Hand-over note after the visit to a contract assembler of circuit boards

They need an SMT pick-and-place machine for the middle of a two-lane line. It takes small parts from tape and sets them on boards. Other assemblers will buy it from our catalogue, so plan for 400 machines a year.

**Work**
- 40,000 parts an hour, placed within 50 micrometres.
- Parts up to 6 mm square, 5 mm tall and 1 g.
- At least 70 kinds of part on 8 mm tape. Reels for the next job are loaded away from the line. Empty tape must be cut and collected.
- Boards from 60 mm wide up to their largest, 460 x 300 mm, in either lane. They may be carried and gripped only within 5 mm of two edges.

**Fit**
- The neighbouring machines pass boards at 900 mm height. The outer rails of their two lanes stand 690 mm apart. Handshake to IPC-SMEMA-9851.
- At most 1,000 mm along the line and 2,900 mm across it.
- Neighbours block both long sides. Operation, reel changes and fuses must be reached from the two ends.
- At most 2,000 kg with its tape stock, on a floor that may be 5 mm high or low where people load it.
- Supply: 200 V three-phase, 3 kW, and air at 0.5 to 0.7 MPa. Clean indoor hall, three shifts.

**Safety**
- Opening any guard, or pressing a stop button at either end, must stop the motion. Boards and tape stock must stay held.

**Cost**
- Works cost at most 40,000 euros, without tape feeders.

**Our shop**
- We build machines from plate, sheet and machined parts. Our largest mill takes a plate 2.2 m long but not a finished frame. We have no foundry.

The designer's answer:

**What the rate asks for**

40,000 parts an hour is 0.09 s a part. One head on one gantry can't pick, travel and place in that time, so I take two gantries. One places while the other picks.

Each head should carry many parts per trip. Twenty spindles in a row at 12.5 mm would be about 240 mm wide. The carriage needs 533 mm of travel to serve the board and the feeders, and 533 + 240 is more than the 726 mm beam that fits between the walls. A row would also need a lift drive for every spindle, which the cost aim rules out. I put the twenty on a turret, at 40 mm radius. Two voice coils press whichever spindles stand under them, and one servo turns all the nozzles through a ring gear. Neighbouring spindles are 12.5 mm apart, and a 6 mm part is 8.5 mm across its corners, so parts clear each other.

The turret and its spindles have an inertia of about 0.0027 kg m². At 1.25 N m, an 18-degree index takes 2 x √(0.314 x 0.0027 / 1.25) = 0.05 s. The torque motor gives 0.8 N m rated and 2.4 N m peak, directly on the shaft, so no gear adds backlash. With about 0.07 s for a stroke down and up, each pick or place takes 0.12 s. With one stroke for each index, two heads then give 2 x 3,600 / 0.24 = 30,000 parts an hour, before any time lost to gantry travel. That is short of the target, and I return to it below.

**Two gantries on one pair of rails**

Each gantry travels 1,000 mm at 2.5 m/s. A ball screw of 20 mm lead would turn at 7,500 rpm, far above the whirling speed of a screw over a metre long. I use iron-core linear motors, one at each end of each beam. Both gantries share the two size 20 rails and the two magnet tracks. The tracks face each other, so their pulls cancel through the beam.

I estimate 28 kg for a beam with its shoes and coils, and 10 kg for a carriage with its head. The two motors give 600 N rated and 1,680 N peak: 16 and 44 m/s² on 38 kg. The carriage motor gives 150 N rated and 450 N peak, or 15 and 45 m/s² on 10 kg.

The beam is a two-cell aluminium extrusion, 100 x 150 mm. At peak acceleration the head loads it with 10 x 44 = 440 N over 770 mm. With a second moment of about 9 million mm⁴ it bends by 0.007 mm. A solid bar only 60 mm deep in that direction would bend three times as far. The year's 800 beams pay for a die, and only the guide face, its reference edge and the ends are milled.

A gantry coasting at full speed carries ½ x 38 x 2.5² = 119 J into its two end stops. Motors that still push at peak force add 1,680 x 0.015 = 25 J over the 15 mm stroke, so each stop must take 144 / 2 = 72 J. One 60 J absorber would fall 12 J short. Each stop therefore carries two, one above the other, which take 36 J each and cost no travel. Together they push with about 72 / 0.015 = 4,800 N, on average 74 mm above the stop's foot. That pulls with 14 kN on each of its two M8 screws, which are of class 12.9 and tightened to 25 kN. Struts with dampers meet before the two heads do. The four dampers take 4 x 30 = 120 J, but two gantries that meet at full speed carry 2 x 119 = 238 J. Larger dampers, or a lower approach speed that the drives enforce, must be worked out before release.

**A base that our mill can make**

A cast bed would need patterns and a foundry. A welded frame milled after welding doesn't fit our machine. So the two walls are 25 mm S235 plates, 1,990 mm long against the mill's 2,200 mm, whose magnet seats and ledge grooves are milled flat before welding. The rails sit on separate ledges, 1,920 mm long and finished in one set-up. These are bolted in after welding and shimmed parallel, so weld distortion stays out of the guides. The rest of the base is laser-cut plate and sawn bar, which also serves the cost aim. The panels and the roof are 2 mm sheet, and the hoods are 4 mm polycarbonate.

**Boards**

The outer conveyor rails are fixed 690 mm apart and the inner ones move on a ball screw, for lane widths from 50 to 310 mm. Belts 3 mm wide carry the edges. A guided air cylinder then raises a table with support pins and presses the board up under flanges that overlap it by 4 mm. The board's top is therefore always at 905 mm, whatever its thickness. Raised nozzles hang at 926 mm, so the 23 mm stroke is enough.

**Tape stock on wheels**

Fixed feeders would have to be reloaded at the line, so each end takes a cart with forty feeders. If the cart's wheels set the pickup height, the uneven floor would go straight into it. Instead, the feeder base floats on the cart. Two air cylinders raise tapered pins into it and press it up against four datum pads on the machine. They give 1,840 N together. The loaded base weighs about 65 kg, or 640 N, which leaves 1,200 N on the pads. The pin tips stand at 658 mm and the base's underside at 665 mm, so a cart 5 mm low should still roll in over them.

Clamped feeders have their tops at 918 mm, 8 mm under the nozzles. A 5 mm part passes over them. The tape cutter needs about 250 N with its raked blade, and its cylinder gives 580 N. The cut tape slides into a bin in the cart.

**The head in detail**

The turret is 7075 aluminium. Each hollow spindle runs in two bronze bushes, and the room between them is its vacuum chamber. The bearing housing's lower face is the rotary valve, with a 0.015 mm gap set by a shim. Two 15 x 28 x 7 bearings carry the shaft on a 60 mm spacer. An 18 N push at 40 mm radius adds only about 11 N sideways to each.

Empty nozzles leak, so every holder has a 0.4 mm throttle. I estimate that 18 kPa remain at the first pick. On a 2.2 mm bore that holds 0.07 N, seven times the weight of a 1 g part, so the first heavy parts must be lifted gently.

The ring gear has 180 inner teeth against 20 on each spindle. Sprung second gears take up the play in both meshes. The 50 W servo gives 1.35 N m at the ring.

**Bought parts, cables and safety**

Guides, motors, scales, cameras, feeders, cylinders, pump, drives and switchgear are bought. Each gantry's moving cables and hoses run in two flat bands, which roll with bends of about 70 mm radius. One leads from the wall to the beam and one from the beam to the head.

Stop buttons, hood switches and cart switches act on a safety relay through two channels. The drives brake first, and then lose their torque and power. Latching valves keep boards and carts clamped.

**Order of assembly and service**

The base is welded, stress relieved, drilled and painted. The control tray and drive racks go in first, then conveyors and docks, ledges and rails, and gantries. Heads are built on the bench and pinned to their carriages. Columns, hoods and roof follow, then cables and covers, and the carts last. Breaker, air filter and fuses are behind the covers in the two cart bays, so the machine stays in its line.

**Check against the brief**

- Rate: missed. I expect about 30,000 an hour, less the time for gantry travel and cameras, with the turret and voice coil motors near their rated loads. More would need stronger motors or a lift drive per spindle. For the target, a pick and a place with their share of travel and camera time must fit into 2 x 3,600 / 40,000 = 0.18 s, so stronger motors for turret, voice coils and gantries have to be worked out before release; they will add heat, mass and cost. At its rated 15 m/s² the carriage alone takes 2 x √(0.013 / 15) = 0.06 s to the next feeder, 13 mm on, and a faster turret would only wait for it. The model still has the present motors.
- 50 micrometres: to be tested. The scales read to 0.5 micrometres, but heat and the shimmed ledges also count.
- Parts: the heads have room for 6 mm square and 5 mm tall. Parts wider than about 4 mm don't fit 8 mm tape and need wider feeders, each across two of the ten spare slots. These, and holding 1 g at the first pick, are to be tested.
- Kinds of part: met, with 80 feeders for at least 70 kinds. Each head reaches all forty of its own, with 1.5 mm to spare at one end of the row. Cut tape is collected, and reels are loaded on the undocked cart; doing that while the machine runs takes spare carts.
- Boards: met, 460 mm long in both lanes, which open from 50 to 310 mm for boards of 60 to 300 mm. One working nozzle of each head stops 30 mm short of one board edge, and the other covers it. Belts and flanges stay within 5 mm of the edges; the support pins are set by hand where the underside is bare.
- Line: 900 mm height and 690 mm rail spacing, met. Sockets for the handshake are fitted; its function is to be tested.
- Size: met, 916 of 1,000 mm along the line, because the monitors stand out 23 mm past one side panel, and 2,568 of 2,900 mm across it over the keyboards.
- Access from the ends: met. Monitors, keyboards and carts are there, and 360 x 250 mm openings in the cart bays lead to breaker, air filter and fuses.
- Mass: not shown yet. I estimate 1,810 kg with both loaded carts, and 1,900 kg if each cart reaches 150 kg. That is only 5 to 10% under 2,000 kg, so the first machine and its carts have to be weighed.
- Floor 5 mm high or low: to be tested. On a low floor only 2 mm are left over the pins, and the loaded cart's own sag takes part of that. The sag has to be calculated, and the pins shortened if they would touch.
- Supply: 200 V, met. 3 kW isn't shown: at rated force and full speed the present linear motors alone give 2 x (600 + 150) x 2.5 = 3,750 W. The draw over a work cycle, with pump and 24 V supplies, is to be worked out for these and for the stronger motors, and the gantries' speed or acceleration limited to suit; a gantry that accelerates at peak force draws more for a few hundredths of a second. Air is regulated to 0.5 to 0.6 MPa.
- Three shifts: to be tested, above all the bushes, which are the spindles' only seals.
- Stopping and holding: provided for at hoods, carts and stop buttons, to be tested. The other covers are screwed on and have no switches. Whether the buyer counts them among the guards is still to be asked; if so, they need switches too.
- Cost: not costed; the parts list has to be priced against the 40,000 euros before release. The welded plate base, the shared tracks and the two lift drives per head serve it.

One more trade-off remains. Because the gantries share their rails, one must keep back while the other works in the far lane.

design.py (build123d, millimetres) builds the pieces and their assembly, and ends with product, the parts list, where each made piece names the folder of its shop programs. Its other words: bodies: what moves as one, the first standing still; joins: how the copies of a body hold; joints: a tree, each at 0 in the pose drawn; stops: copies that meet at the end of a range; loops: pins that close a linkage; couples: gears, screws, belts and cables; followers: pushed along until they touch; springs: their two ends; order: each copy with the way it comes from, and how far; show: about six seconds of the product at work; bends: pressed aside as the other moves; yearly: how many are made in a year; spec: the ratings, loads, sizes and flows of such a product; drives: what moves each axis; tools: tool points with their payload; harnesses: wires and cables with their ends, holds and runs, cut to length. Part 1 of 5:

FILE: design.py
"""Two-gantry, two-lane SMT pick-and-place machine with rotary heads, and its two feeder carts.

x runs between the operator ends, y follows the boards. Pieces are drawn in the frame of their
unit (base, gantry, head, lane, dock, column, cart), with heights from the floor.
"""

import math
from collections import defaultdict

from build123d import *


# ---- Covers
SKIN = 2
SIDE_Y = 445
ROOF_Z = 1450
CORNER_R = 70
PANEL_X, PANEL_Z, PANEL_CUT = 1016, 670, (895, 866)
RIM_Y = -412
SLOT_X, SLOT_Z = 380, (804, 931)
ROOF_X, SEAM_X = 397, 922
SPINE_Y = 212
COLUMN_Y, COLUMN_HALF = (SPINE_Y + SIDE_Y) / 2, (SIDE_Y - SPINE_Y) / 2
COLUMN_X, COLUMN_FOOT_X, COLUMN_TAPER, COLUMN_Z = 1105, 1052, (560, 470), 140
NEAR_PLINTH, FAR_PLINTH, PLINTH_Z = 680, 895, 110
VENTS, VENT_D, DUCT_Z = [(-233, 26), (233, 26)], 140, 1393
FAN_PITCH = 124.5
TOWER, TOWER_Z, TOWER_D = (0, 362), (1670, 1755, 1875, 1920), 56
TOWER_SCREWS = [(x, y) for x in (-19, 19) for y in (-19, 19)]
LAMP_POSTS, LAMP_POST_Z = [(877, COLUMN_Y), (-877, COLUMN_Y)], 1650
TOP_SCREW_Z = 1338
WALL_SCREWS = [(s * x, z) for s in (1, -1) for x, z in ((352, 1006), (382, 1006), (327, 728), (380, 728), (972, 947))]
BAY_STAYS, CHEEK_STAYS = [(510, 175), (870, 175), (510, 870), (870, 870)], [(975, 900), (975, 1120)]

# ---- Operator station, about the middle of its column
MONITOR_X, MONITOR_Z, VESA = (1132, 1185), 1370, 75
BRACKET_SCREWS = [(y, MONITOR_Z + z) for y in (-62, 62) for z in (-36, 0)]
SHELF_X, SHELF_Z = 1282, 980
SHELF_SCREWS, KEYBOARD_SCREWS = [(-80, 967), (80, 967)], [(1195, -70), (1195, 70)]
HOLDER_Z, HOLDER_SCREWS, PENDANT_X = 730, [(-18, 705), (18, 705)], 1166
BUTTON_Y, BUTTON_Z = 72, 1130
LEAD_HOLES = [(0, 1290), (0, 1045), (0, 650)]
ISOLATOR, ISOLATOR_SIZE, INLET_GLAND = (72, 770), 60, (1000, 72)
LINE_SOCKETS = {"upstream": (-70, 340), "downstream": (-70, 280), "network": (-70, 220)}

# ---- Hood, about its own middle
HOOD_Y, HOOD_HALF, HOOD_T = -100, 311, 4
HOOD_X, HOOD_Z, HOOD_R = (400, 1010), (956, 1449), 66  # its lower edge leaves 16 over the docked feeders
HOOD_OPEN = 70
HOOD_PIVOT, STRUT_FOOT, STRUT_HEAD = (425, 1428), (490, 1375), (750, 1422)
LUG_Y, STRUT_Y, RIB_Y, RIB_X = 307, 295, 284, 962
RIB_NOTCH_X, RIB_NOTCH_Z = 992, (1170, 1250)

# ---- Welded base
WALL_Y, WALL_X, WALL_Z = (418, 443), 995, (112, 1185)
DECK_X, DECK_Z = 490, (695.5, 720)
END_WALL_X, FLOOR_Z = (404, 420), (112, 128)
FEET = [(608, -388), (-608, -388), (855, 388), (-855, 388)]
POST_X, END_POST_X, ROOF_BAR_Z = 367, 972, 1428
CLEAT_SCREWS = [(y, ROOF_BAR_Z + 10) for y in (-380, -120, 160)]
SWITCH_Z = (1230, 1290)
LEDGE_X, LEDGE_Y, LEDGE_Z = 960, (358, 421), (960, 1015)
LEDGE_SCREWS = [(180 * k, 978) for k in range(-5, 6)]
STAY_D = 15
FIXTURE_HOLES = [(s * x, z) for s in (1, -1) for x, z in ((700, 930), (350, 660))]
STOP_X, STOP_SCREW_Y, BUFFER_Z, ABSORBERS = 944.5, (368, 386), 1048, [(375, 1072), (375, 1100)]
HATCH_HALF, HATCH_Z = 180, (170, 420)
HATCH_SCREWS = [(y, z) for y in (-192, 192) for z in (185, 405)]

# ---- Gantries, about the middle of the beam
Y_RAIL, Y_SEAT, Y_RAIL_L, Y_BLOCK_X = 385, 1012, 1830, 104
Y_TRACK_L, Y_TRACK_Z, Y_TRACK_SEAT = 1720, 1115, 419
Y_TRACK_SCREWS = [(160 * k, z) for k in range(-5, 6) for z in (-44, 44)]
Y_COIL_SCREWS = [(x, Y_TRACK_Z + z) for x in (-60, 60) for z in (-39, 35)]
Y_SCALE = 367
Y_RANGE = (-990, 10)
BEAM_X, BEAM_Y, BEAM_Z = 50, 363, (1045, 1195)
BEAM_SCREWS, BEAM_DOWELS = [(x, z) for x in (-38, 38) for z in (1063, 1166)], [(-42, 1079), (-42, 1150)]
BUMPER, BUMPER_D, BUMPER_L = (373, 1166), 20, 150
SHOE_Z = Y_SEAT + 30
X_RAIL_Z, X_RAIL_L, X_BLOCK_Y, X_TRACK_Z, X_SCALE_Z = (1057, 1163), 720, 31, 1110, 1188
X_TRACK_SCREWS = [(160 * k, z) for k in range(-2, 3) for z in (-24, 24)]
X_COIL_SCREWS = [(y, X_TRACK_Z + z) for y in (-38, 38) for z in (-18, 18)]
X_REACH, X_BUFFER_POST, X_SHOULDER = (-293, 240), 50, 2
READ_PITCH = 24

# ---- Rotary head, about the turret's axis
HEAD_OFFSET, HEAD_HALF = 182, 64
CARRIAGE_X, BACK_X, BACK_TOP = (90, 104), (78, 90), 1330
HEAD_SCREWS, HEAD_DOWELS = [(y, z) for y in (-56, 56) for z in (1110, 1188)], [(-20, 1110), (20, 1110)]
HEAD_DECK, DECK_NOSE = (1078, 1090), -64
DECK_SCREWS, DECK_DOWELS = [(84, -45), (84, 0), (84, 45)], [(84, -24), (84, 24)]
SPINDLES, SPINDLE_R, PORT_R, Z_STROKE, PUSH_GAP = 20, 40, 22, 23, 0.5
NOZZLE_Z, TURRET_Z, PORT_Z, RING_BEARING_Z, PINION_Z = 926, (946, 1006), 976, 972, (1041, 1072)
SPINDLE_D, SPINDLE_SEAT, BUSH_L, HOLDER_SCREW_Z = 4.99, 10, 12, 942
THROTTLE_D, SPINDLE_SPRING_D, SPINDLE_SPRING_WIRE = 0.4, 7.3, 0.45
SHAFT_BEARING_Z, VALVE_GAP, VALVE_SHIM = (1007, 1074), 0.015, 0.5
MODULE, PINION_TEETH, RING_INNER, BACKLASH = 0.5, 20, 180, 0.025
OUTER_MODULE, RING_OUTER, ANGLE_TEETH = 1, 125, 14
# The split angle pinion, below its motor's face.
PINION_HUB_Z, PINION_SCREW_Z, ANGLE_TEETH_Z, SPLIT_TEETH_Z, COLLAR_Z, LEG_R = (-33, -6), -18, (-49, -41), (-56, -49.05), (-69, -63), 3.7
RING_TEETH_Z, RING_WEB_Z, SCISSOR_Z = (1035, 1047), 1044, (1039.05, 1044)
SCISSOR_R, SCISSOR_ANGLES, SCISSOR_SPRING_L = 50.5, (30, 150, 270), 10
HOUSING_SCREWS = [(x, y) for x in (-19, 19) for y in (-11, 11)]
AIR_PORTS, AIR_Z = [(0, PORT_R), (0, -PORT_R), (-PORT_R, 0)], 1084
VALVE_SCREWS = [(-11, AIR_Z), (11, AIR_Z)]
STATOR_Z, ROTOR_Z, HUB_TOP, HUB_SCREW_Z, STATOR_LEAD_Z = (1100, 1132), (1103, 1129), 1141, 1135, 1116
MOTOR_SPIGOT, MOTOR_SCREWS, ENCODER_SCREWS = (25.96, 3), [(x, y) for x in (-33, 33) for y in (-11, 11)], [(-33, 0), (33, 0)]
ANGLE_BEARING = 36
ANGLE_MOTOR = tuple(OUTER_MODULE * (RING_OUTER + ANGLE_TEETH) / 2 * f(math.radians(ANGLE_BEARING)) for f in (math.cos, math.sin))
SERVO_HOLES = [(16.25, -16.25), (-16.25, 16.25)]
MARK_CAMERA, CAMERA_HOLES = (58, -48), [(11, -11), (-11, 11)]
Z_FACE, Z_RAIL_Z, Z_BLOCK_Z, Z_COIL_Y, Z_WING = 36, 1125, 1138, 51, (1214, 1222)
Z_BRACKET_SCREWS, PUSHER_TOP = [(-8, 32), (8, 32)], 1160
PUSH_PIN_Z = PINION_Z[1] + PUSH_GAP + 2
HEAD_BOARD, HEAD_BOARD_Z = (120, 126), 1261
HEAD_COVER_SCREWS = [(84, -30), (84, 30)]

# ---- Conveyor lane; belts at the line height of 900 that Asian lines use
BELT_TOP, CLAMP_Z, LIFT_STROKE = 900, 905, 25
FIXED_X, LANE_WIDTH, RAIL_T = 345, (50, 310), 10
MOVING_X = FIXED_X - LANE_WIDTH[1]
PULLEY_Y, PULLEY_R = 416, 27
PULLEY_Z = BELT_TOP - 1 - PULLEY_R
LEG_Y, LEG_SCREW, WIDTH_Z, WIDTH_LEAD, GUIDE_L = 270, 22, 790, 4, 670
FOOT_Z, RAIL_END, RAIL_Z, LEAD_IN = (736, 744.5), 440, 848, (3.5, 20)
BED_SCREWS, BED_GUIDES, FLANGE_SCREW_Y = [(-120, 873), (120, 873)], [(-100, 857), (100, 857)], (-230, 0, 230)
SENSORS, HOME_SENSOR = [(-215, 857), (215, 857)], (14, 245)
NEMA_17 = [(a, b) for a in (-15.5, 15.5) for b in (-15.5, 15.5)]
NUT_HOLES = [(0, 11), (0, -11)]
LIFT_X, TABLE_Z, TABLE_SINK = 190, (800, 808), 18.5
WORK_BOARD = (309.5, 460, 1.6)
BED_LIFT = CLAMP_Z - BELT_TOP
FREE_LIFT = LIFT_STROKE - BED_LIFT
PIN_TOP = BELT_TOP - FREE_LIFT

# ---- Dock, about the middle of the bay
BAY_Y, DOCK_X, DOCK_Z = -78, 430, (503, 523)
CLAMP_X, CLAMP_Y, DOCK_PIN_Y, LIFT_BAR_Z, DOCK_LIFT = 730, 120, 170, (630, 642), 15
CUTTER_X, ANVIL_X, BLADE_SCREW_X, BLADE_SCREW_Y = 672, 476, 562, 40
SHEAR_Z, SHEAR_GAP, BLADE_SHIM, BLADE_T, BLADE_HALF, CUT_HALF = 574, 0.05, 2.05, 6, 245, 215
FIXED_EDGE, MOVING_EDGE, RAKE = 500, 528, 20
FIXED_BLADE_SCREWS, HOLD_DOWNS = [(ANVIL_X, y) for y in (-150, -50, 50, 150)], [(484, -230), (484, 230)]
ANVIL_SCREWS = [(ANVIL_X, -200), (ANVIL_X, 200)]
CLAMP_STROKE, CUTTER_STROKE, GUSSET_Y = 40, 50, 235
CUTTER_GUARD_SCREWS = [(y, 652) for y in (-200, 0, 200)]
DATUM_X, DATUM_Y, DATUM_BAR_Z, DATUM_SCREWS = (600, 860), 290, (708, 748), [(-10, 728), (10, 728)]
BAY_HALF, BAY_GUIDE_Z, BAY_GUIDE_T, NEAR_GUIDE_SCREWS, FAR_GUIDE_SCREWS = 277, (845, 915), 20, (600, 720, 880), (920, 1000)
JAMB_SCREWS, CATCHES = [(-430, 895), (-430, 935)], [(-150, 120), (150, 120)]
CART_SWITCH, CART_SWITCH_HOLES = (510, -241), [(-11, 0), (11, 0)]
CAMERA_X, CHANGER_Y, NEST_Z, COMB_Z = 445, 160, 907, 908.8
NESTS, COMB_SCREWS = [(x, -56 + 8.5 * k) for x in (-13, 13) for k in range(SPINDLES // 2)], [(0, -50), (0, 15)]
CAMERA_SCREWS, CHANGER_SCREWS = [(CAMERA_X, -48), (CAMERA_X, 48)], [(CAMERA_X, CHANGER_Y - 12), (CAMERA_X, CHANGER_Y + 12)]

# ---- Feeder cart, from its nose
CART_NOSE = {"A": 1590, "B": 2505}
CART_L, CART_HALF, CART_Z, CART_SIDE_X, CART_SIDE_Y = 725, 270, (84, 92), 100, 259
CASTORS, CASTOR_PITCH, CASTOR_TRAIL, WHEEL_R = [(x, y) for x in (60, 675) for y in (-222, 222)], 46, 22, 30
HANDLE, HANDLE_D, HANDLE_WALL, HANDLE_R, HANDLE_Y = [(325, 112), (540, 676), (850, 822), (690, 880)], 22, 2.5, 45, CART_SIDE_Y + 14
GUIDE_SCREWS, GUARD_SCREW = [(130, 615), (300, 615)], [(335, 507)]
SADDLE_Y, SADDLE_POSTS, BANK_FLOAT = 236, (170, 410), 25
BANK_X, BANK_HALF, BANK_Z = (97, 470), 285, (665, 690)
FEEDERS, FEEDER_PITCH, FEEDER_NOSE, FEEDER_PIN_Z, PICK_X, TAPE_Z = 40, 13, 125, 830, 150, 900
SLOTS = [FEEDER_PITCH * (k - (FEEDERS - 1) / 2) for k in range(FEEDERS)]
SLOT_ENDS, SLOT_WIDTH, SLOT_DEPTH = (156, 479), 6.5, 5
FEEDER_STOP_SCREWS = [(117.5, y) for y in (-195, -65, 65, 195)]
CHEEK_Y, CHEEK_T, CHEEK_SCREW_X, PAD_SCREW_X = 266.5, 12, (168, 205), (260, 440)
CHEEK_COVER_SCREWS, CHUTE_SCREW_Z = [(185, 815), (450, 815)], (765, 815)
CHUTE = [(120, 903), (100, 903), (68, 830), (68, 688), (76, 668)]
VANE = [(270, 828), (200, 694)]
REEL_BOX_X, BOX_HALF, BOX_TOP, BOX_T = (345, 725), 250, 283, 1.5
REEL_PITCH, REEL_BOX_SCREWS = 25, [(x, y) for x in (365, 530) for y in (-212.5, 212.5)]
BIN_X, BIN_STOPS = (122, 342), [(114, -150), (114, 150)]
SLIDE, BULKHEAD = [(140, 335), (58, 485)], [(347, 290), (505, 640)]
TURRET_X = DOCK_X + PICK_X
GANTRY_X = TURRET_X + HEAD_OFFSET

# ---- Electrics
RACK_X, RACK_Z = 665, 445
RACK_SCREWS = [(x, z) for x in (-195, 195) for z in (-225, 225)]
DRIVE_X, DRIVE_Z, DRIVE_SIZE = (-120, 0, 120), 0, (56, 170, 100)
TRAY_HALF, TRAY_SCREWS = (280, 390), [(x, y) for x in (-265, 265) for y in (-375, 375)]
PLATE_T = 4
TRAY_Z = FLOOR_Z[1] + PLATE_T
# Units on the control tray: place and size.
TRAY_UNITS = {
    "Computer": ((0, 215), (260, 220, 130)),
    "Vacuum pump": ((180, -250), (130, 220, 150)),
    "Air regulator": ((-220, -310), (50, 60, 130)),
    "Valve island": ((-80, -290), (150, 140, 60)),
    "Pump starter": ((55, -290), (45, 90, 90)),
    "Power supply": ((220, 0), (100, 200, 60)),
    "Motor supply": ((210, 260), (110, 180, 60)),
    "Main breaker": ((-230, -130), (54, 90, 75)),
    "Line contactor": ((-155, -40), (55, 90, 90)),
    "Contactor": ((-230, 10), (70, 120, 90)),
    "Safety relay": ((-225, 220), (90, 200, 110)),
}
# The rows of sockets and terminals on top of each.
PORTS = {
    "Computer": [["relay", "bus", "supply"], *[[f"{name} B", f"{name} A"] for name in ("part camera", "pendant", "keyboard", "monitor", "mark camera", "drives", *LINE_SOCKETS)]],
    "Vacuum pump": [["mains"], [], [], ["vacuum B", "vacuum A"]],
    "Air regulator": [["in"], ["switch", "out"]],
    "Valve island": [
        ["in", "bus"],
        ["clamp B1", "clamp B2", "clamp A2", "clamp A1"],
        ["cutter B", "lift B", "lift A", "cutter A"],
        ["blow B", "blow A"],
        [f"{name} switch {end}" for end in "BA" for name in ("lift", "cutter", "clamp")],
    ],
    "Pump starter": [["load"], ["coil"], ["line"]],
    "Power supply": [["mains"], ["board"], ["relay"], ["computer"]],
    "Motor supply": [["mains"], [], ["head B", "head A"], ["board"]],
    "Main breaker": [["base", "tray"], ["line"], ["pump"], ["supply"], ["contactor"]],
    "Line contactor": [["line"], ["load"], ["coil"]],
    "Contactor": [["line"], ["load B"], ["load A"], ["motors"], ["coil"]],
    "Safety relay": [["coil 1", "coil 2"], ["supply", "computer"], *[[f"{name} B", f"{name} A"] for name in ("drives", "hood", "cart", "start", "stop")]],
}
EARTH_SCREWS = {"base": (-298, -262, FLOOR_Z[1]), "tray": (-180, -245, TRAY_Z)}
# Sockets of a servo drive: place and the way out.
DRIVE_PORTS = {
    "motor": ((0, 85, 80), (0, 1, 0)),
    "scale": ((0, 85, 45), (0, 1, 0)),
    "mains in": ((0, -85, 80), (0, -1, 0)),
    "mains on": ((0, -85, 45), (0, -1, 0)),
    "bus in": ((0, 50, 100), (0, 0, 1)),
    "bus on": ((0, 20, 100), (0, 0, 1)),
    "control in": ((0, -20, 100), (0, 0, 1)),
    "control on": ((0, -50, 100), (0, 0, 1)),
}

# ---- Circuit boards
BOARD_T, STANDOFF = 2, 8
MACHINE_BOARD, MACHINE_BOARD_AT = (220, 130), (0, -70)
CART_BOARD, CART_BOARD_X = (60, 80), 432
BUS, STEPPER_COILS, SUPPLY = ["+24V", "GND", "CANH", "CANL"], ["A1", "A2", "B1", "B2"], ["+24V", "GND"]
# Each socket: family, place, and the net of each pin.
SOCKETS = {
    "Machine board": {
        "supply": ("pluggable 5.08", (24, 55), [*SUPPLY, "VM", "GND"]),
        "computer": ("JST XH", (-18, 57), ["CANH", "CANL", "GND"]),
        "valves": ("JST XH", (-22, -57), ["VM_CUTTERS", "AUX", *BUS[1:]]),
        "pressure": ("JST XH", (-34, 57), ["AUX", "GND", "AIR_OK"]),
        "tower": ("JST XH", (20, -57), ["AUX", "RED", "YELLOW", "GREEN"]),
        "pump": ("JST XH", (38, -57), ["AUX", "PUMP"]),
        **{
            f"{name} {end}": (family, (s * x, y), nets)
            for end, s in (("A", 1), ("B", -1))
            for name, family, (x, y), nets in (
                ("head", "Micro-Fit", (88, 55), [f"V_HEAD_{end}", *BUS[1:]]),
                ("dock", "Micro-Fit", (66, 55), [f"V_DOCK_{end}", *BUS[1:]]),
                ("belt", "JST XH", (99, 34), [f"BELT_{end}_{coil}" for coil in STEPPER_COILS]),
                ("width", "JST XH", (99, 10), [f"WIDTH_{end}_{coil}" for coil in STEPPER_COILS]),
                ("home", "JST XH", (100, -10), ["AUX", "GND", f"HOME_{end}"]),
                ("entry", "JST XH", (100, -26), ["AUX", "GND", f"ENTRY_{end}"]),
                ("exit", "JST XH", (100, -42), ["AUX", "GND", f"EXIT_{end}"]),
                ("lamp", "JST XH", (82, -57), ["AUX", f"LAMP_{end}"]),
                ("fan", "JST XH", (60, -57), ["AUX", f"FAN_{end}"]),
            )
        },
    },
    "Head board": {
        "bus": ("Micro-Fit", (0, 28), BUS),
        "power": ("Mega-Fit", (0, 46), ["VM", "GND"]),
        "index": ("Micro-Fit", (43, 11), ["INDEX_U", "INDEX_V", "INDEX_W", "GND"]),
        "angle": ("Micro-Fit", (-43, 11), ["ANGLE_U", "ANGLE_V", "ANGLE_W", "GND"]),
        "index encoder": ("JST XH", (-5, -56), ["+5V", "GND", "INDEX_A", "INDEX_B"]),
        "angle encoder": ("JST XH", (-22, -56), ["+5V", "GND", "ANGLE_A", "ANGLE_B"]),
        "Z1": ("JST XH", (-53, -20), ["Z1_P", "Z1_N", "+5V", "GND", "Z1_A", "Z1_B"]),
        "Z2": ("JST XH", (53, -20), ["Z2_P", "Z2_N", "+5V", "GND", "Z2_A", "Z2_B"]),
        "valve": ("JST XH", (17, -56), ["+24V", "SUCK_1", "BLOW_1", "SUCK_2", "BLOW_2", "VACUUM", "+3V3", "GND"]),
    },
    "Cart board": {
        "bus": ("Micro-Fit", (8, -22), BUS),
        "feeders": ("Micro-Fit", (8, 22), ["VF", "GND", "RS485_A", "RS485_B"]),
    },
}

# ---- Cable ways
LACING_BAR = (-20, 440)
DECK_HOLE, DOCK_HOLE, HOOD_LEAD_HOLE, HOOD_LEAD_X = (372, 150), (232, DOCK_Z[1] + 15), (-390, 450), 780
MOUNT_HIGH, BRIDGE_HIGH, BRIDGE_T, FEED_TIES = 6, 8, 6, [(800, 192), (580, 192)]
ROOF_LANE, ROOF_TIE_X, POST_TIE_Z, CHEEK_TIES = 262, (790, 560, 140), (1350, 1280), [(1035, 890), (1035, 1080)]
BEAM_TIES, BEAM_TOP_TIE, ARM_TIE, HEAD_TIE_Z = [(y, 1114) for y in (200, 0, -200)], 150, (305, 1245), (1305, 1245)
CABLE_TRAY_X, CABLE_TRAY_HALF, CABLE_TRAY_Z = 688, 255, WALL_Z[1] + 18
CABLE_TRAY_SCREWS = [(x, 431) for x in (-220, 0, 220)]
# The rolling bands of cable: their widths, and the places of their fixed and moving clamps.
BAND_WIDTH, CLAMP_RISE = {"Y": 64, "X": 41}, 7
Y_LOOP_LANE, Y_LOOP_X, X_LOOP_Y = 376, (450, 165), (-25, -25)
ARM_Y, ARM_Z, ARM_SCREWS = (270, 330), 1360, [(y, 1182) for y in (279, 321)]
HEAD_COVER_Z = BACK_TOP + 3
DOCK_PLUG_SCREWS, DOCK_SOCKET_X = [(y, LIFT_BAR_Z[1] - 6) for y in (-12, 12)], 345
DOCK_CONTACTS, CONTACT_PIN_X, CONTACT_STROKE = (-7.5, -2.5, 2.5, 7.5), DOCK_X + DOCK_SOCKET_X - CLAMP_X, 3
CONTACT_X, CONTACT_SCREW_Y, LEAD_GROOVE_Y = 138, 130, -60

# ---- Standard parts
PITCH, FINE_PITCH = {2: 0.4, 3: 0.5, 4: 0.7, 5: 0.8, 6: 1, 8: 1.25, 16: 2, 20: 2.5}, 1.5
CLEARANCE = {3: 3.4, 4: 4.5, 5: 5.5, 6: 6.6, 8: 9, 16: 16.5}
COUNTERBORE = {3: 6.5, 4: 8.2, 5: 9.5, 6: 11, 8: 15}
CAP_HEAD = {3: (5.5, 2.5), 4: (7, 3), 5: (8.5, 4), 6: (10, 5), 8: (13, 6)}
BUTTON_HEAD = {3: (5.7, 1.65, 2), 4: (7.6, 2.2, 2.5), 5: (9.5, 2.75, 3), 6: (10.5, 3.3, 4)}
# Profile rails: width, height, hole pitch, screw, counterbore depth.
RAILS = {"20": (20, 17.5, 60, 5, 8.5), "15": (15, 15, 60, 4, 5.3), "mini 15": (15, 10, 40, 3, 4.5), "mini 9": (9, 6.5, 20, 3, 3.5)}
# Their blocks: height, gap, width, length, steel length, hole pitch along and across, thread, its depth.
BLOCKS = {
    "20": (30, 4.6, 44, 77.5, 50.5, 36, 32, 5, 6),
    "15": (28, 4.3, 34, 61.4, 39.4, 26, 26, 4, 5.5),
    "mini 15": (16, 4, 32, 58.8, 43.4, 25, 25, 3, 4),
    "mini 9": (10, 2, 20, 29, 19, 10, 15, 3, 3.5),
}
# Guided cylinders by bore: width, depth, body length, length over the plate, plate's thickness and depth, rod pitch, screw pitch.
CYLINDERS = {32: (112, 48, 62, 80, 12, 44, 78, 39), 40: (120, 54, 94, 116, 12, 44, 86, 47), 50: (148, 64, 84, 107, 16, 60, 110, 54)}
STROKES = {32: LIFT_STROKE, 40: CUTTER_STROKE, 50: CLAMP_STROKE}
CYLINDER_SIDE_HOLE = 40

RIGHT, LEFT, FAR, NEAR, UP, DOWN = (1, 0, 0), (-1, 0, 0), (0, 1, 0), (0, -1, 0), (0, 0, 1), (0, 0, -1)
CUT = Mode.SUBTRACT
ON_BASE = (Align.CENTER, Align.CENTER, Align.MIN)


# ---- Features


def both(half):
    return (-half, half)


def at(axis, level, points):
    """Points of a pattern on the plane square to an axis."""
    return [{"x": (level, u, v), "y": (u, level, v), "z": (u, v, level)}[axis] for u, v in points]


def around(centres, pattern):
    return [(a + u, b + v) for a, b in centres for u, v in pattern]


def grid(du, dv):
    return [(u, v) for u in both(du / 2) for v in both(dv / 2)]


def rectangle(us, vs, r=0):
    return [(us[0], vs[0], r), (us[1], vs[0], r), (us[1], vs[1], r), (us[0], vs[1], r)]


def symmetric(half):
    """An outline from its right half."""
    return [*half, *[(-p[0], *p[1:]) for p in reversed(half)]]


def about_x(half):
    """An outline from its half at +y."""
    return [*half, *[(p[0], -p[1], *p[2:]) for p in reversed(half)]]


def path(points, closed=True):
    """Lines through corners (u, v), or (u, v, radius) where they are rounded."""
    corners, edges, ends = [Vector(p[0], p[1]) for p in points], [], []
    for k, (corner, point) in enumerate(zip(corners, points)):
        r = point[2] if len(point) > 2 else 0
        if not r:
            ends.append((corner, corner, None))
            continue
        a, b = (corners[k - 1] - corner).normalized(), (corners[(k + 1) % len(corners)] - corner).normalized()
        half = math.acos(a.dot(b)) / 2
        start, end = corner + a * (r / math.tan(half)), corner + b * (r / math.tan(half))
        ends.append((start, end, Edge.make_three_point_arc(start, corner + (a + b).normalized() * (r / math.sin(half) - r), end)))
    for k, (_, end, arc) in enumerate(ends if closed else ends[:-1]):
        following = ends[(k + 1) % len(ends)][0]
        edges += [arc] if arc else []
        edges += [Edge.make_line(end, following)] if (following - end).length > 1e-6 else []
    return Wire(edges)


def prism(axis, points, span, mode=Mode.ADD):
    """An outline extruded along an axis."""
    plane = {"x": Plane.YZ.offset(span[0]), "y": Plane.XZ.offset(-span[0]), "z": Plane.XY.offset(span[0])}[axis]
    extrude(plane * Face(path(points)), span[1] - span[0], dir={"x": RIGHT, "y": FAR, "z": UP}[axis], mode=mode)


def block(xs, ys, zs, mode=Mode.ADD):
    prism("z", rectangle(xs, ys), zs, mode)


def inset(line, t):
    """The line that runs t to the right of an open line; its radii follow."""
    out = []
    for k, p in enumerate(line):
        ways = [(Vector(b[:2]) - Vector(a[:2])).normalized() for a, b in zip(line[max(k - 1, 0):k + 1], line[max(k, 1):k + 2])]
        first, last = (Vector(w.Y, -w.X) for w in (ways[0], ways[-1]))
        q = Vector(p[:2]) + (first + last) * (t / (1 + first.dot(last)))
        out.append((q.X, q.Y, p[2] + math.copysign(t, ways[0].cross(ways[-1]).Z)) if len(p) > 2 else (q.X, q.Y))
    return out


def folded(line, t):
    """The section of a bent sheet, whose metal lies to the right of the line."""
    return [*line, *reversed(inset(line, t))]


def rods(points, way, d, length, mode=Mode.ADD):
    with Locations(*[Plane(p, z_dir=way).location for p in points]):
        Cylinder(d / 2, length, align=ON_BASE, mode=mode)


def holes(points, way, d, depth):
    rods(points, way, d, depth, CUT)


def drilled(points, way, d, depth):
    """Blind holes that end in the drill's point."""
    holes(points, way, d, depth)
    with Locations(*[Plane(Vector(p) + Vector(way) * depth, z_dir=way).location for p in points]):
        Cone(d / 2, 0, 0.3 * d, align=ON_BASE, mode=CUT)


def tapped(points, way, m, depth, blind=True):
    holes(points, way, m, depth)
    if blind:
        holes(points, way, m - PITCH[m], depth + 2 * PITCH[m])


def clear(points, way, m, depth, sunk=0):
    holes(points, way, CLEARANCE[m], depth)
    if sunk:
        holes(points, way, COUNTERBORE[m], sunk)


def turned(profile, mode=Mode.ADD):
    """A profile of (diameter, z) revolved about z."""
    revolve(Plane.XZ * Face(path([(p[0] / 2, *p[1:]) for p in profile])), Axis.Z, mode=mode)


def sleeve(bore, d, zs):
    turned(rectangle((bore, d), zs))


def hexagon(flats):
    return [(flats / math.sqrt(3) * math.cos(math.radians(a)), flats / math.sqrt(3) * math.sin(math.radians(a))) for a in range(0, 360, 60)]


def teeth(count, module=MODULE, inner=False):
    """Involute teeth of 20 degrees with one on +x; for inner teeth, the room between them."""
    pitch, pressure = module * count / 2, math.radians(20)
    base = pitch * math.cos(pressure)
    low, high = (pitch - module, pitch + 1.25 * module) if inner else (pitch - 1.25 * module, pitch + module)
    thick = math.pi * module / 2 + (BACKLASH if inner else -BACKLASH)
    flank = []
    for r in (low, base, pitch, pitch + module / 2, high) if count < 30 else (low, pitch, high):
        roll = math.acos(min(base / r, 1))
        flank.append((r, thick / 2 / pitch + math.tan(pressure) - pressure - math.tan(roll) + roll))
    middle = math.pi / count if inner else 0
    tooth = [(r, middle - a) for r, a in flank] + [(r, middle + a) for r, a in flank[::-1]]
    return [(r * math.cos(a + k * math.tau / count), r * math.sin(a + k * math.tau / count)) for k in range(count) for r, a in tooth]


def take_up(count, module=MODULE):
    """The degrees by which a gear turns from the middle of its play to its mate's flank."""
    return math.degrees(2 * BACKLASH / (module * count))


def rail_holes(size, length):
    pitch = RAILS[size][2]
    count = int((length - 14) // pitch) + 1
    return [pitch * (k - (count - 1) / 2) for k in range(count)]


def block_holes(size):
    return grid(*BLOCKS[size][5:7])


def cylinder_holes(bore):
    return [(0, y) for y in both(CYLINDERS[bore][-1] / 2)]


def board_holes(size):
    return grid(size[0] - 10, size[1] - 10) + [(0, y) for y in both(size[1] / 2 - 5) if size[0] > 150]


def clamp_pitch(axis):
    return BAND_WIDTH[axis] + 7


def clamp_holes(axis, centres):
    return around(centres, [(0, v) if axis == "Y" else (v, 0) for v in both(clamp_pitch(axis) / 2)])


def port_places(unit):
    """Each port's mouth on its unit, and the width that it has there."""
    (width, length, high), rows = TRAY_UNITS[unit][1], PORTS[unit]
    return {
        name: ((width * ((i + 0.5) / len(row) - 0.5), length * ((j + 0.5) / len(rows) - 0.5), high + 4), min(42, width / len(row) - 8))
        for j, row in enumerate(rows)
        for i, name in enumerate(row)
    }


def plinth_screws(half):
    return [(x, z) for x in both(half - 30) for z in (190, 630)]


def turned_round(points, y=0):
    """A pattern and its twin at the other end, about the point (0, y)."""
    return [(s * a, y + s * b) for s in (1, -1) for a, b in points]


STAYS = [(s * x, z) for s in (1, -1) for x, z in BAY_STAYS + CHEEK_STAYS]
POST_SCREWS = [(s * x, TOP_SCREW_Z) for s in (1, -1) for x in (POST_X - 15, POST_X + 15, END_POST_X)]
PANEL_EDGE = [(ROOF_X, ROOF_Z), (PANEL_X, ROOF_Z, CORNER_R), (PANEL_X, PANEL_CUT[1], 4), (PANEL_CUT[0], PANEL_Z, 4), (NEAR_PLINTH, PANEL_Z)]
COLUMN_EDGE = [(SEAM_X + 1, ROOF_Z), (COLUMN_X, ROOF_Z, CORNER_R), (COLUMN_X, COLUMN_TAPER[0], 4), (COLUMN_FOOT_X, COLUMN_TAPER[1], 2), (COLUMN_FOOT_X, COLUMN_Z)]
UNDER_ROOF = ROOF_Z - SKIN
LEG_SCREW_Y = [s * LEG_Y + d for s in (1, -1) for d in both(LEG_SCREW)]
STRUT_L = math.dist(STRUT_FOOT, STRUT_HEAD)
STRUT_OPEN = ((Vector(STRUT_HEAD) - Vector(HOOD_PIVOT)).rotate(Axis.Z, HOOD_OPEN) + Vector(HOOD_PIVOT) - Vector(STRUT_FOOT)).length


# ---- Base


def wall(plinth, haunch):
    """A windowed upright of normalised plate. Its seats are milled in one setting, well above the seams that tie it to the base."""
    inner, outer = WALL_Y
    prism("y", symmetric([(plinth - 4, WALL_Z[0]), *haunch, (WALL_X, 880), (WALL_X, WALL_Z[1])]), WALL_Y)
    prism("y", rectangle(both(425), (742, 935), 15), WALL_Y, CUT)
    prism("y", rectangle(both(300), (160, 620), 30), WALL_Y, CUT)
    prism("y", rectangle(both(Y_TRACK_L / 2 + 12), (Y_TRACK_Z - 53, Y_TRACK_Z + 53), 11), (inner, Y_TRACK_SEAT), CUT)
    prism("y", rectangle(both(LEDGE_X + 12), (LEDGE_Z[0], LEDGE_Z[1] + 1), 11), (inner, LEDGE_Y[1]), CUT)
    tapped(at("y", Y_TRACK_SEAT, around([(0, Y_TRACK_Z)], Y_TRACK_SCREWS)), FAR, 5, 10)
    tapped(at("y", LEDGE_Y[1], LEDGE_SCREWS), FAR, 8, outer - LEDGE_Y[1], blind=False)
    tapped(at("y", outer, WALL_SCREWS + plinth_screws(plinth)), NEAR, 5, 10)
    clear(at("y", inner, FIXTURE_HOLES), FAR, 6, outer - inner)


def make_near_wall():
    with BuildPart() as part:
        wall(NEAR_PLINTH, [(NEAR_PLINTH - 4, 690, 15), (885, 690)])
        for s in (1, -1):
            tapped([(s * WALL_X, -y, z) for y, z in JAMB_SCREWS], (-s, 0, 0), 5, 10)
            tapped([(s * x, WALL_Y[0], BAY_GUIDE_Z[0] + BAY_GUIDE_T / 2) for x in NEAR_GUIDE_SCREWS], FAR, 5, 11)
    return part.part


def make_far_wall():
    with BuildPart() as part:
        wall(FAR_PLINTH, [(FAR_PLINTH - 4, 700, 20)])
        for x in both(RACK_X):
            prism("y", rectangle((x - 150, x + 150), (RACK_Z - 190, RACK_Z + 190), 30), WALL_Y, CUT)
        tapped(at("y", WALL_Y[0], around([(x, RACK_Z) for x in both(RACK_X)], RACK_SCREWS)), FAR, 5, 10)
        holes(at("y", WALL_Y[0], STAYS), FAR, STAY_D, 25)
        tapped([(s * x, WALL_Y[0], z) for s in (1, -1) for x, z in FEED_TIES], FAR, 4, 10)
        tapped(at("z", WALL_Z[1], around([(x, 0) for x in both(CABLE_TRAY_X)], CABLE_TRAY_SCREWS)), DOWN, 5, 10)
    return part.part


def make_floor_plate():
    with BuildPart() as part:
        block(both(END_WALL_X[1]), both(WALL_Y[0]), FLOOR_Z)
        prism("z", rectangle(both(245), both(378), 20), FLOOR_Z, CUT)
        for s in (1, -1):
            tapped(at("x", s * END_WALL_X[1], around([(BAY_Y, 0)], CATCHES)), (-s, 0, 0), 6, 12)
        tapped(at("z", FLOOR_Z[1], TRAY_SCREWS), DOWN, 5, 10)
        tapped([EARTH_SCREWS["base"]], DOWN, 4, 8)
    return part.part


def make_end_wall():
    """Shuts the electrics off from the cart's bay; its cable window lies behind the bay cover."""
    t = END_WALL_X[1] - END_WALL_X[0]
    with BuildPart() as part:
        block(both(t / 2), both(WALL_Y[0]), (FLOOR_Z[1], DECK_Z[0]))
        prism("x", rectangle((230, 380), (230, 650), 20), both(t / 2), CUT)
        prism("x", rectangle((BAY_Y - HATCH_HALF, BAY_Y + HATCH_HALF), HATCH_Z, 20), both(t / 2), CUT)
        holes([(-t / 2, BAY_Y + y, DOCK_HOLE[1]) for y in both(DOCK_HOLE[0])], RIGHT, 26, t)
        holes(at("x", -t / 2, [HOOD_LEAD_HOLE]), RIGHT, 20, t)
        tapped(at("x", -t / 2, around([(BAY_Y, 0)], HATCH_SCREWS + CUTTER_GUARD_SCREWS)), RIGHT, 5, t, blind=False)
    return part.part


def make_service_cover():
    """Breaker, air filter and fuses are reached from the bay, with the machine standing in its line."""
    with BuildPart() as part:
        prism("x", rectangle(both(HATCH_HALF + 22), (HATCH_Z[0] - 15, HATCH_Z[1] + 15), 8), (END_WALL_X[1], END_WALL_X[1] + SKIN))
        clear(at("x", END_WALL_X[1], HATCH_SCREWS), RIGHT, 5, SKIN)
    return part.part


def make_deck():
    top, t = DECK_Z[1], DECK_Z[1] - DECK_Z[0]
    with BuildPart() as part:
        block(both(DECK_X), both(WALL_Y[0]), DECK_Z)
        holes(at("z", top, turned_round([DECK_HOLE])), DOWN, 44, t)
        tapped([(x, y, top) for x in rail_holes("mini 15", GUIDE_L) for y in both(LEG_Y)], DOWN, 3, 8)
        clear(at("z", top, turned_round([(FIXED_X + RAIL_T / 2, y) for y in LEG_SCREW_Y])), DOWN, 5, t)
        clear(at("z", top, turned_round(around([(LIFT_X, 0)], cylinder_holes(32)))), DOWN, 8, t)
        clear(at("z", top, turned_round(CHANGER_SCREWS, BAY_Y)), DOWN, 6, t)
        tapped(at("z", top, turned_round(CAMERA_SCREWS, BAY_Y)), DOWN, 6, 12)
        tapped(at("z", top, turned_round([HOME_SENSOR])), DOWN, 3, 8)
    return part.part


def make_dock_shelf():
    """Its edges guide the cart's sides, and its shoulders stop them with the bushes over the dock's pins."""
    top, t = DOCK_Z[1], DOCK_Z[1] - DOCK_Z[0]
    stop, guide, wide = DOCK_X + CART_SIDE_X, CART_SIDE_Y - 4, CART_SIDE_Y + 3
    edge = [(775, 235, 20), (715, guide, 20), (stop, guide), (stop, wide), (END_WALL_X[1], wide)]
    with BuildPart() as part:
        prism("z", about_x(edge), DOCK_Z)
        prism("z", rectangle((492, 545), both(215), 12), DOCK_Z, CUT)
        clear(at("z", top, around([(CLAMP_X, y) for y in both(CLAMP_Y)], cylinder_holes(50)) + ANVIL_SCREWS), DOWN, 8, t)
        tapped(at("z", top, around([(CUTTER_X - CYLINDER_SIDE_HOLE, 0)], cylinder_holes(40))), DOWN, 6, t, blind=False)
        tapped(at("z", top, around([CART_SWITCH], CART_SWITCH_HOLES)), DOWN, 4, 9)
    return part.part


def make_shelf_gusset():
    root, top = END_WALL_X[1], DOCK_Z[0]
    with BuildPart() as part:
        prism("y", [(root, top), (root, top - 100), (root + 30, top - 100), (CLAMP_X, top - 12), (CLAMP_X, top)], both(5))
    return part.part


def datum_bar(length):
    block(both(20), (DATUM_Y, DATUM_Y + length), DATUM_BAR_Z)
    tapped(at("y", DATUM_Y, DATUM_SCREWS), FAR, 6, 14)


def make_near_datum_bar():
    with BuildPart() as part:
        datum_bar(WALL_Y[0] + BAY_Y - DATUM_Y)
    return part.part


def make_far_datum_bar():
    with BuildPart() as part:
        datum_bar(WALL_Y[0] - BAY_Y - DATUM_Y)
    return part.part


def make_datum_pad():
    """The dock clamps the feeder base's edges up against four of these, which are set level on a gauge."""
    low = BANK_Z[1] + DOCK_LIFT
    with BuildPart() as part:
        block(both(20), (DATUM_Y - 12, DATUM_Y), (low, low + 40))
        clear(at("y", DATUM_Y - 12, DATUM_SCREWS), FAR, 6, 12, sunk=6.5)
    return part.part


def make_rail_ledge():
    """Machined by itself, and bolted into the wall's groove once the base is welded; the two are set parallel on shims."""
    with BuildPart() as part:
        block(both(LEDGE_X), LEDGE_Y, LEDGE_Z)
        block(both(LEDGE_X), (LEDGE_Y[0], Y_RAIL + 10), (Y_SEAT, LEDGE_Z[1]), CUT)
        tapped([(x, Y_RAIL, Y_SEAT) for x in rail_holes("20", Y_RAIL_L)], DOWN, 5, 13)
        clear([(x, y, Y_SEAT) for x in both(STOP_X) for y in STOP_SCREW_Y], DOWN, 8, 55)
        clear(at("y", LEDGE_Y[0], LEDGE_SCREWS), FAR, 8, LEDGE_Y[1] - LEDGE_Y[0])
        holes(at("y", LEDGE_Y[0], LEDGE_SCREWS), FAR, 18, 18)
    return part.part


def make_foot_block():
    with BuildPart() as part:
        block(both(30), both(30), (0, 40))
        tapped([(0, 0, 40)], DOWN, 20, 40, blind=False)
    return part.part


def make_roof_post():
    with BuildPart() as part:
        block(both(22.5), WALL_Y, (WALL_Z[1], ROOF_BAR_Z))
        tapped([(x, WALL_Y[1], TOP_SCREW_Z) for x in both(15)], NEAR, 5, 10)
    return part.part


def make_end_post():
    with BuildPart() as part:
        block(both(22.5), WALL_Y, (WALL_Z[1], 1360))
        tapped([(0, WALL_Y[1], TOP_SCREW_Z)], NEAR, 5, 10)
        tapped([(0, WALL_Y[0], z) for z in SWITCH_Z], FAR, 4, 10)
    return part.part


def make_roof_bar():
    with BuildPart() as part:
        block(both(22.5), both(WALL_Y[1]), (ROOF_BAR_Z, UNDER_ROOF))
        tapped(at("x", -22.5, CLEAT_SCREWS), RIGHT, 5, 10)
        tapped(at("x", 22.5, CLEAT_SCREWS), LEFT, 5, 10)
    return part.part


def make_roof_cleat():
    with BuildPart() as part:
        block(both(1.5), (-410, 190), (ROOF_BAR_Z, UNDER_ROOF))
        clear(at("x", -1.5, CLEAT_SCREWS), RIGHT, 5, 3)
    return part.part


def make_hood_lug():
    with BuildPart() as part:
        neck = [(350, ROOF_BAR_Z), (384, ROOF_BAR_Z), (384, 1400, 8), (413, 1400, 8), (413, 1440, 11), (437, 1440, 11), (437, 1400, 8)]
        prism("y", [*neck, (502, 1387, 10), (502, 1363, 10), (350, 1363, 20)], both(4))
        tapped(at("y", -4, [HOOD_PIVOT]), FAR, 6, 8, blind=False)
        tapped(at("y", -4, [STRUT_FOOT]), FAR, 5, 8, blind=False)
    return part.part


def make_end_stop():
    with BuildPart() as part:
        block(both(12.5), (359.5, 394.5), (Y_SEAT, Y_SEAT + 105))
        tapped([(0, y, Y_SEAT) for y in STOP_SCREW_Y], UP, 8, 20)
        tapped([(-12.5, Y_RAIL, BUFFER_Z)], RIGHT, 4, 8)
        tapped([(12.5, Y_RAIL, BUFFER_Z)], LEFT, 4, 8)
        tapped(at("x", -12.5, ABSORBERS), RIGHT, 20, 25, blind=False)  # M20 x 1.5
    return part.part


# ---- Covers


def side_panel(edge):
    prism("y", symmetric(edge), (WALL_Y[1], SIDE_Y))
    prism("y", rectangle(both(SLOT_X), SLOT_Z, 10), (WALL_Y[1], SIDE_Y), CUT)
    clear(at("y", SIDE_Y, WALL_SCREWS + POST_SCREWS), NEAR, 5, SKIN)


def make_near_panel():
    with BuildPart() as part:
        side_panel(PANEL_EDGE[1:-1])
    return part.part


def make_far_panel():
    with BuildPart() as part:
        side_panel([*inset(COLUMN_EDGE, SKIN + 0.5)[1:], (FAR_PLINTH, COLUMN_Z), (FAR_PLINTH, PANEL_Z)])
    return part.part


def make_panel_rim():
    with BuildPart() as part:
        prism("y", folded([(ROOF_X + 0.5, ROOF_Z), *PANEL_EDGE[1:]], SKIN), both((RIM_Y + WALL_Y[1]) / 2))
    return part.part


def plinth_cover(half):
    prism("y", symmetric([(half - 0.5, PLINTH_Z, 12), (half - 0.5, PANEL_Z - 0.5)]), (WALL_Y[1], SIDE_Y))
    clear(at("y", SIDE_Y, plinth_screws(half)), NEAR, 5, SKIN)


def make_near_plinth_cover():
    with BuildPart() as part:
        plinth_cover(NEAR_PLINTH)
    return part.part


def make_far_plinth_cover():
    with BuildPart() as part:
        plinth_cover(FAR_PLINTH)
        for z in range(300, 520, 24):  # air inlet
            prism("y", rectangle(both(150), (z, z + 8), 4), (WALL_Y[1], SIDE_Y), CUT)
    return part.part


def make_bay_cover():
    start, step, end = END_WALL_X[1] + 10, DECK_X + 2, FAR_PLINTH - 0.5
    with BuildPart() as part:
        prism("y", [(start, COLUMN_Z), (end, COLUMN_Z), (end, 895), (step, 895), (step, DECK_Z[0] - 10), (start, DECK_Z[0] - 10)], both(SKIN / 2))
        for x in DATUM_X:
            prism("y", rectangle((x - 22, x + 22), (DATUM_BAR_Z[0] - 2, DATUM_BAR_Z[1] + 2), 2), both(SKIN / 2), CUT)
        clear(at("y", -SKIN / 2, BAY_STAYS), FAR, 5, SKIN)
    return part.part


def make_near_guide():
    """Steers the cart by its chute from the bay's mouth on; the hood switch's cable passes behind it"""
    back, face = -WALL_Y[0], BAY_Y - BAY_HALF
    notch = [(HOOD_LEAD_X - 10, back), (HOOD_LEAD_X - 10, back + 14, 5), (HOOD_LEAD_X + 10, back + 14, 5), (HOOD_LEAD_X + 10, back)]
    with BuildPart() as part:
        prism("z", [(560, back), *notch, (WALL_X - 1, back), (WALL_X - 1, face - 16), (900, face, 100), (560, face)], both(BAY_GUIDE_T / 2))
        clear([(x, face, 0) for x in NEAR_GUIDE_SCREWS], NEAR, 5, face - back, sunk=face - back - 26)
    return part.part


def make_far_guide():
    """The lower one steers the cart past the column, and the upper one fills the gap beside the feeders"""
    face = BAY_Y + BAY_HALF
    with BuildPart() as part:
        prism("z", [(900, SPINE_Y), (900, face), (1020, face, 100), (1095, SPINE_Y - 1), (1095, SPINE_Y)], both(BAY_GUIDE_T / 2))
        tapped([(x, SPINE_Y, 0) for x in FAR_GUIDE_SCREWS], NEAR, 4, SPINE_Y - face, blind=False)
    return part.part


def make_bay_jamb():
    """Fills the corner between hood, near wall and docked feeders"""
    edge, step, top = 2 - WALL_Y[1], 910, HOOD_Z[0] + 4
    with BuildPart() as part:
        prism("x", [(edge, BAY_GUIDE_Z[0]), (-371, BAY_GUIDE_Z[0], 4), (-371, step, 4), (-343, step, 4), (-343, top, 4), (edge, top)], both(1.5))
        clear(at("x", -1.5, JAMB_SCREWS), RIGHT, 5, 3)
    return part.part


def make_cover_stay():
    with BuildPart() as part:
        rods([(0, 0, 0)], UP, STAY_D, WALL_Y[0] + 18 - SPINE_Y - SKIN)
        tapped([(0, 0, 0)], UP, 5, 10)
    return part.part


def make_column_cheek():
    with BuildPart() as part:
        arm = [(FAR_PLINTH, COLUMN_Z), (FAR_PLINTH, 1400, 20), (ROOF_X, 1400), (ROOF_X, UNDER_ROOF)]
        prism("y", [*inset(COLUMN_EDGE, SKIN)[1:], *arm], both(SKIN / 2))
        clear(at("y", -SKIN / 2, CHEEK_STAYS), FAR, 5, SKIN)
        clear([(x, -SKIN / 2, z + BAY_GUIDE_T / 2) for x in FAR_GUIDE_SCREWS for z in BAY_GUIDE_Z], FAR, 4, SKIN)
    return part.part


def make_column_cover():
    with BuildPart() as part:
        prism("y", folded(COLUMN_EDGE, SKIN), both(COLUMN_HALF))
        clear(at("x", COLUMN_X, BRACKET_SCREWS + SHELF_SCREWS + HOLDER_SCREWS), LEFT, 4, SKIN)
        holes(at("x", COLUMN_X, [(-BUTTON_Y, BUTTON_Z), (BUTTON_Y, BUTTON_Z), ISOLATOR]), LEFT, 22.4, SKIN)  # IEC 60947-5-1 panel holes
        holes(at("x", COLUMN_FOOT_X, LINE_SOCKETS.values()), LEFT, 22.4, SKIN)
        holes(at("x", COLUMN_X, LEAD_HOLES), LEFT, 22, SKIN)
    return part.part


def make_inlet_plate():
    """Shuts the column's foot, where mains or air come in"""
    with BuildPart() as part:
        block((FAR_PLINTH, COLUMN_FOOT_X - SKIN), both(COLUMN_HALF - SKIN), (COLUMN_Z, COLUMN_Z + SKIN))
        holes(at("z", COLUMN_Z, [INLET_GLAND]), UP, 20.4, SKIN)  # EN 62444 gland M20 x 1.5
    return part.part

def make_roof():
    with BuildPart() as part:
        prism("z", symmetric([(ROOF_X, -WALL_Y[1]), (ROOF_X, SPINE_Y), (SEAM_X, SPINE_Y), (SEAM_X, SIDE_Y)]), (UNDER_ROOF, ROOF_Z))
        holes(at("z", ROOF_Z, VENTS), DOWN, VENT_D, SKIN)
        clear(at("z", ROOF_Z, [TOWER, *LAMP_POSTS]), DOWN, 16, SKIN)
        clear(at("z", ROOF_Z, around([TOWER], TOWER_SCREWS)), DOWN, 4, SKIN)
    return part.part


def make_roof_doubler():
    """Spreads a knock on a lamp's post over the thin roof"""
    with BuildPart() as part:
        prism("z", rectangle(both(40), both(40), 8), (UNDER_ROOF - PLATE_T, UNDER_ROOF))
        clear([(0, 0, UNDER_ROOF)], DOWN, 16, PLATE_T)
        tapped(at("z", UNDER_ROOF, TOWER_SCREWS), DOWN, 4, PLATE_T, blind=False)
    return part.part


def make_fan_duct():
    with BuildPart() as part:
        sleeve(VENT_D, VENT_D + 4, (DUCT_Z, UNDER_ROOF))
    return part.part


def make_fan_plate():
    with BuildPart() as part:
        prism("z", rectangle(both(78), both(78), 10), (DUCT_Z - PLATE_T, DUCT_Z))
        for y in range(-55, 56, 11):  # finger guard
            prism("z", rectangle(both(round(math.sqrt(66**2 - (abs(y) + 2) ** 2))), (y - 4, y + 4), 4), (DUCT_Z - PLATE_T, DUCT_Z), CUT)
        tapped(at("z", DUCT_Z, grid(FAN_PITCH, FAN_PITCH)), DOWN, 4, PLATE_T, blind=False)
    return part.part


def lamp_tube(d, zs):
    sleeve(14, d, zs)
    tapped([(0, 0, zs[0])], UP, 16, 24, blind=False)
    tapped([(0, 0, zs[1])], DOWN, 16, 20, blind=False)


def make_tower_pole():
    with BuildPart() as part:
        lamp_tube(22, (ROOF_Z + 3, TOWER_Z[0]))
    return part.part


def make_lamp_post():
    with BuildPart() as part:
        lamp_tube(26, (ROOF_Z, LAMP_POST_Z))
    return part.part


def make_tower_flange():
    with BuildPart() as part:
        turned([(16.5, 0), (76, 0), (76, 8), (70, 12), (36, 12), (32, 22), (22.2, 22), (22.2, 3), (16.5, 3)])
        clear(at("z", 0, TOWER_SCREWS), UP, 4, 12)
    return part.part


def make_hood():
    with BuildPart() as part:
        prism("y", folded([(HOOD_X[0], HOOD_Z[1]), (HOOD_X[1], HOOD_Z[1], HOOD_R), (HOOD_X[1], HOOD_Z[0])], HOOD_T), both(HOOD_HALF))
    return part.part


def make_hood_rib():
    """The hood switch sees the rib just above its notch, and loses it as soon as the hood lifts"""
    front, top, low = HOOD_X[1] - HOOD_T, HOOD_Z[1] - HOOD_T, 1025
    notch = [(RIB_X, RIB_NOTCH_Z[0], 20), (RIB_NOTCH_X, RIB_NOTCH_Z[1], 6), (RIB_X, RIB_NOTCH_Z[1], 2)]
    with BuildPart() as part:
        prism("y", [(410, top), (front, top, HOOD_R - HOOD_T), (front, low), (RIB_X, low, 6), *notch, (RIB_X, 1408, 40), (410, 1408, 15)], both(3))
        holes(at("y", -3, [HOOD_PIVOT]), FAR, 8.1, 6)
        tapped(at("y", -3, [STRUT_HEAD]), FAR, 5, 6, blind=False)
    return part.part


def make_monitor_bracket():
    crown = MONITOR_X[0] - SKIN
    with BuildPart() as part:
        hat = [(COLUMN_X, -72), (COLUMN_X, -48, 4), (crown, -48, 2), (crown, 48, 2), (COLUMN_X, 48, 4), (COLUMN_X, 72)]
        prism("z", folded(hat, SKIN), (MONITOR_Z - 46, MONITOR_Z + 46))
        clear(at("x", crown, around([(0, MONITOR_Z)], grid(VESA, VESA))), RIGHT, 4, SKIN)  # VESA 75
        clear(at("x", COLUMN_X, BRACKET_SCREWS), RIGHT, 4, SKIN)
    return part.part


def make_keyboard_shelf():
    half, start, low = 114, COLUMN_X + 6, SHELF_Z - 58
    with BuildPart() as part:
        prism("x", folded([(-half, low), (-half, SHELF_Z, 4), (half, SHELF_Z, 4), (half, low)], SKIN), (start, SHELF_X))
        prism("y", [(start, low), (SHELF_X, SHELF_Z - 12), (SHELF_X, low)], both(half), CUT)
        for ys in ((-half, SKIN - half), (half - SKIN, half)):  # the gussets' heels bear on the column
            block((COLUMN_X, start), ys, (low, SHELF_Z - 10))
        prism("y", folded([(COLUMN_X, SHELF_Z - 40), (COLUMN_X, SHELF_Z, 4), (start, SHELF_Z)], SKIN), both(half - 8))
        clear(at("x", COLUMN_X, SHELF_SCREWS), RIGHT, 4, SKIN)
        clear(at("z", SHELF_Z, KEYBOARD_SCREWS), DOWN, 4, SKIN)
    return part.part


def make_pendant_holder():
    tip, lip = 1228, HOLDER_Z + 12  # the fork's tips are turned up
    with BuildPart() as part:
        prism("y", folded([(COLUMN_X, HOLDER_Z - 36), (COLUMN_X, HOLDER_Z, 6), (tip, HOLDER_Z, 3), (tip, lip)], 3), both(32))
        prism("z", rectangle((PENDANT_X - 35, tip + 10), both(19), 4), (HOLDER_Z - 3, lip), CUT)
        clear(at("x", COLUMN_X, HOLDER_SCREWS), RIGHT, 4, 3)
    return part.part


# ---- Gantry


def make_beam():
    with BuildPart() as part:
        prism("y", rectangle(both(BEAM_X), BEAM_Z), both(BEAM_Y))
        block((-BEAM_X - X_SHOULDER, -BEAM_X), both(X_RAIL_L / 2 - 10), (BEAM_Z[0], X_RAIL_Z[0] - RAILS["15"][0] / 2))  # the lower rail's reference edge
        prism("y", [(-20, 1053, 5), (20, 1053, 5), (42, 1086, 5), (42, 1110, 5), (-35, 1110, 5), (-35, 1082, 5)], both(BEAM_Y), CUT)
        prism("y", [(-35, 1118, 5), (42, 1118, 5), (42, 1142, 5), (18, 1182, 5), (-18, 1182, 5), (-35, 1146, 5)], both(BEAM_Y), CUT)
        tapped([(-BEAM_X, y, z) for y in rail_holes("15", X_RAIL_L) for z in X_RAIL_Z], RIGHT, 4, 12)
        tapped(at("x", -BEAM_X, around([(0, X_TRACK_Z)], X_TRACK_SCREWS)), RIGHT, 4, 10)
        for s in (1, -1):
            tapped(at("y", s * BEAM_Y, BEAM_SCREWS), (0, -s, 0), 8, 18)
            drilled(at("y", s * BEAM_Y, BEAM_DOWELS), (0, -s, 0), 4.98, 13)
        tapped(at("x", BEAM_X, BEAM_TIES), LEFT, 4, 10)
        tapped([(0, y, BEAM_Z[1]) for y in both(BEAM_TOP_TIE)], DOWN, 4, 9.5)
        tapped(at("x", BEAM_X, [(s * y, z) for s in (1, -1) for y, z in ARM_SCREWS]), LEFT, 5, 10)
        tapped(at("z", BEAM_Z[1], clamp_holes("X", turned_round([(0, X_LOOP_Y[0])]))), DOWN, 3, 8)
    return part.part


def make_shoe():
    face, foot = BEAM_Y + 20, SHOE_Z + 11
    with BuildPart() as part:
        prism("y", symmetric([(143, SHOE_Z), (143, foot), (70, foot, 9), (70, 1180, 4)]), (BEAM_Y, 407))
        block(both(143), (face, 407), (foot, 1180), CUT)
        clear(at("z", foot, around([(x, Y_RAIL) for x in both(Y_BLOCK_X)], block_holes("20"))), DOWN, 5, 11)
        clear(at("y", face, BEAM_SCREWS), NEAR, 8, 20, sunk=9)
        clear(at("y", face, Y_COIL_SCREWS), NEAR, 5, 20)
        for s in (1, -1):
            holes([(s * x, face, z) for x, z in BEAM_DOWELS], NEAR, 5.02, 20)
            tapped(at("x", s * 70, [BUMPER]), (-s, 0, 0), 8, 17)
        for z in range(Y_TRACK_Z - 20, Y_TRACK_Z + 21, 10):  # cooling air passes behind the coil
            block(both(70), (face - 8, face), (z - 3.25, z + 3.25), CUT)
        tapped([(x, Y_SCALE, SHOE_Z) for x in both(READ_PITCH / 2)], UP, 3, 8)
    return part.part


def make_bumper_strut():
    """Holds a damper ahead of the head, so that two gantries meet on their dampers."""
    with BuildPart() as part:
        rods([(0, 0, 0)], UP, BUMPER_D, BUMPER_L)
        tapped([(0, 0, 0)], UP, 8, 17)
        holes([(0, 0, BUMPER_L)], DOWN, 14, 33)  # M14 x 1.5
        holes([(0, 0, BUMPER_L)], DOWN, 14 - FINE_PITCH, 36)
    return part.part
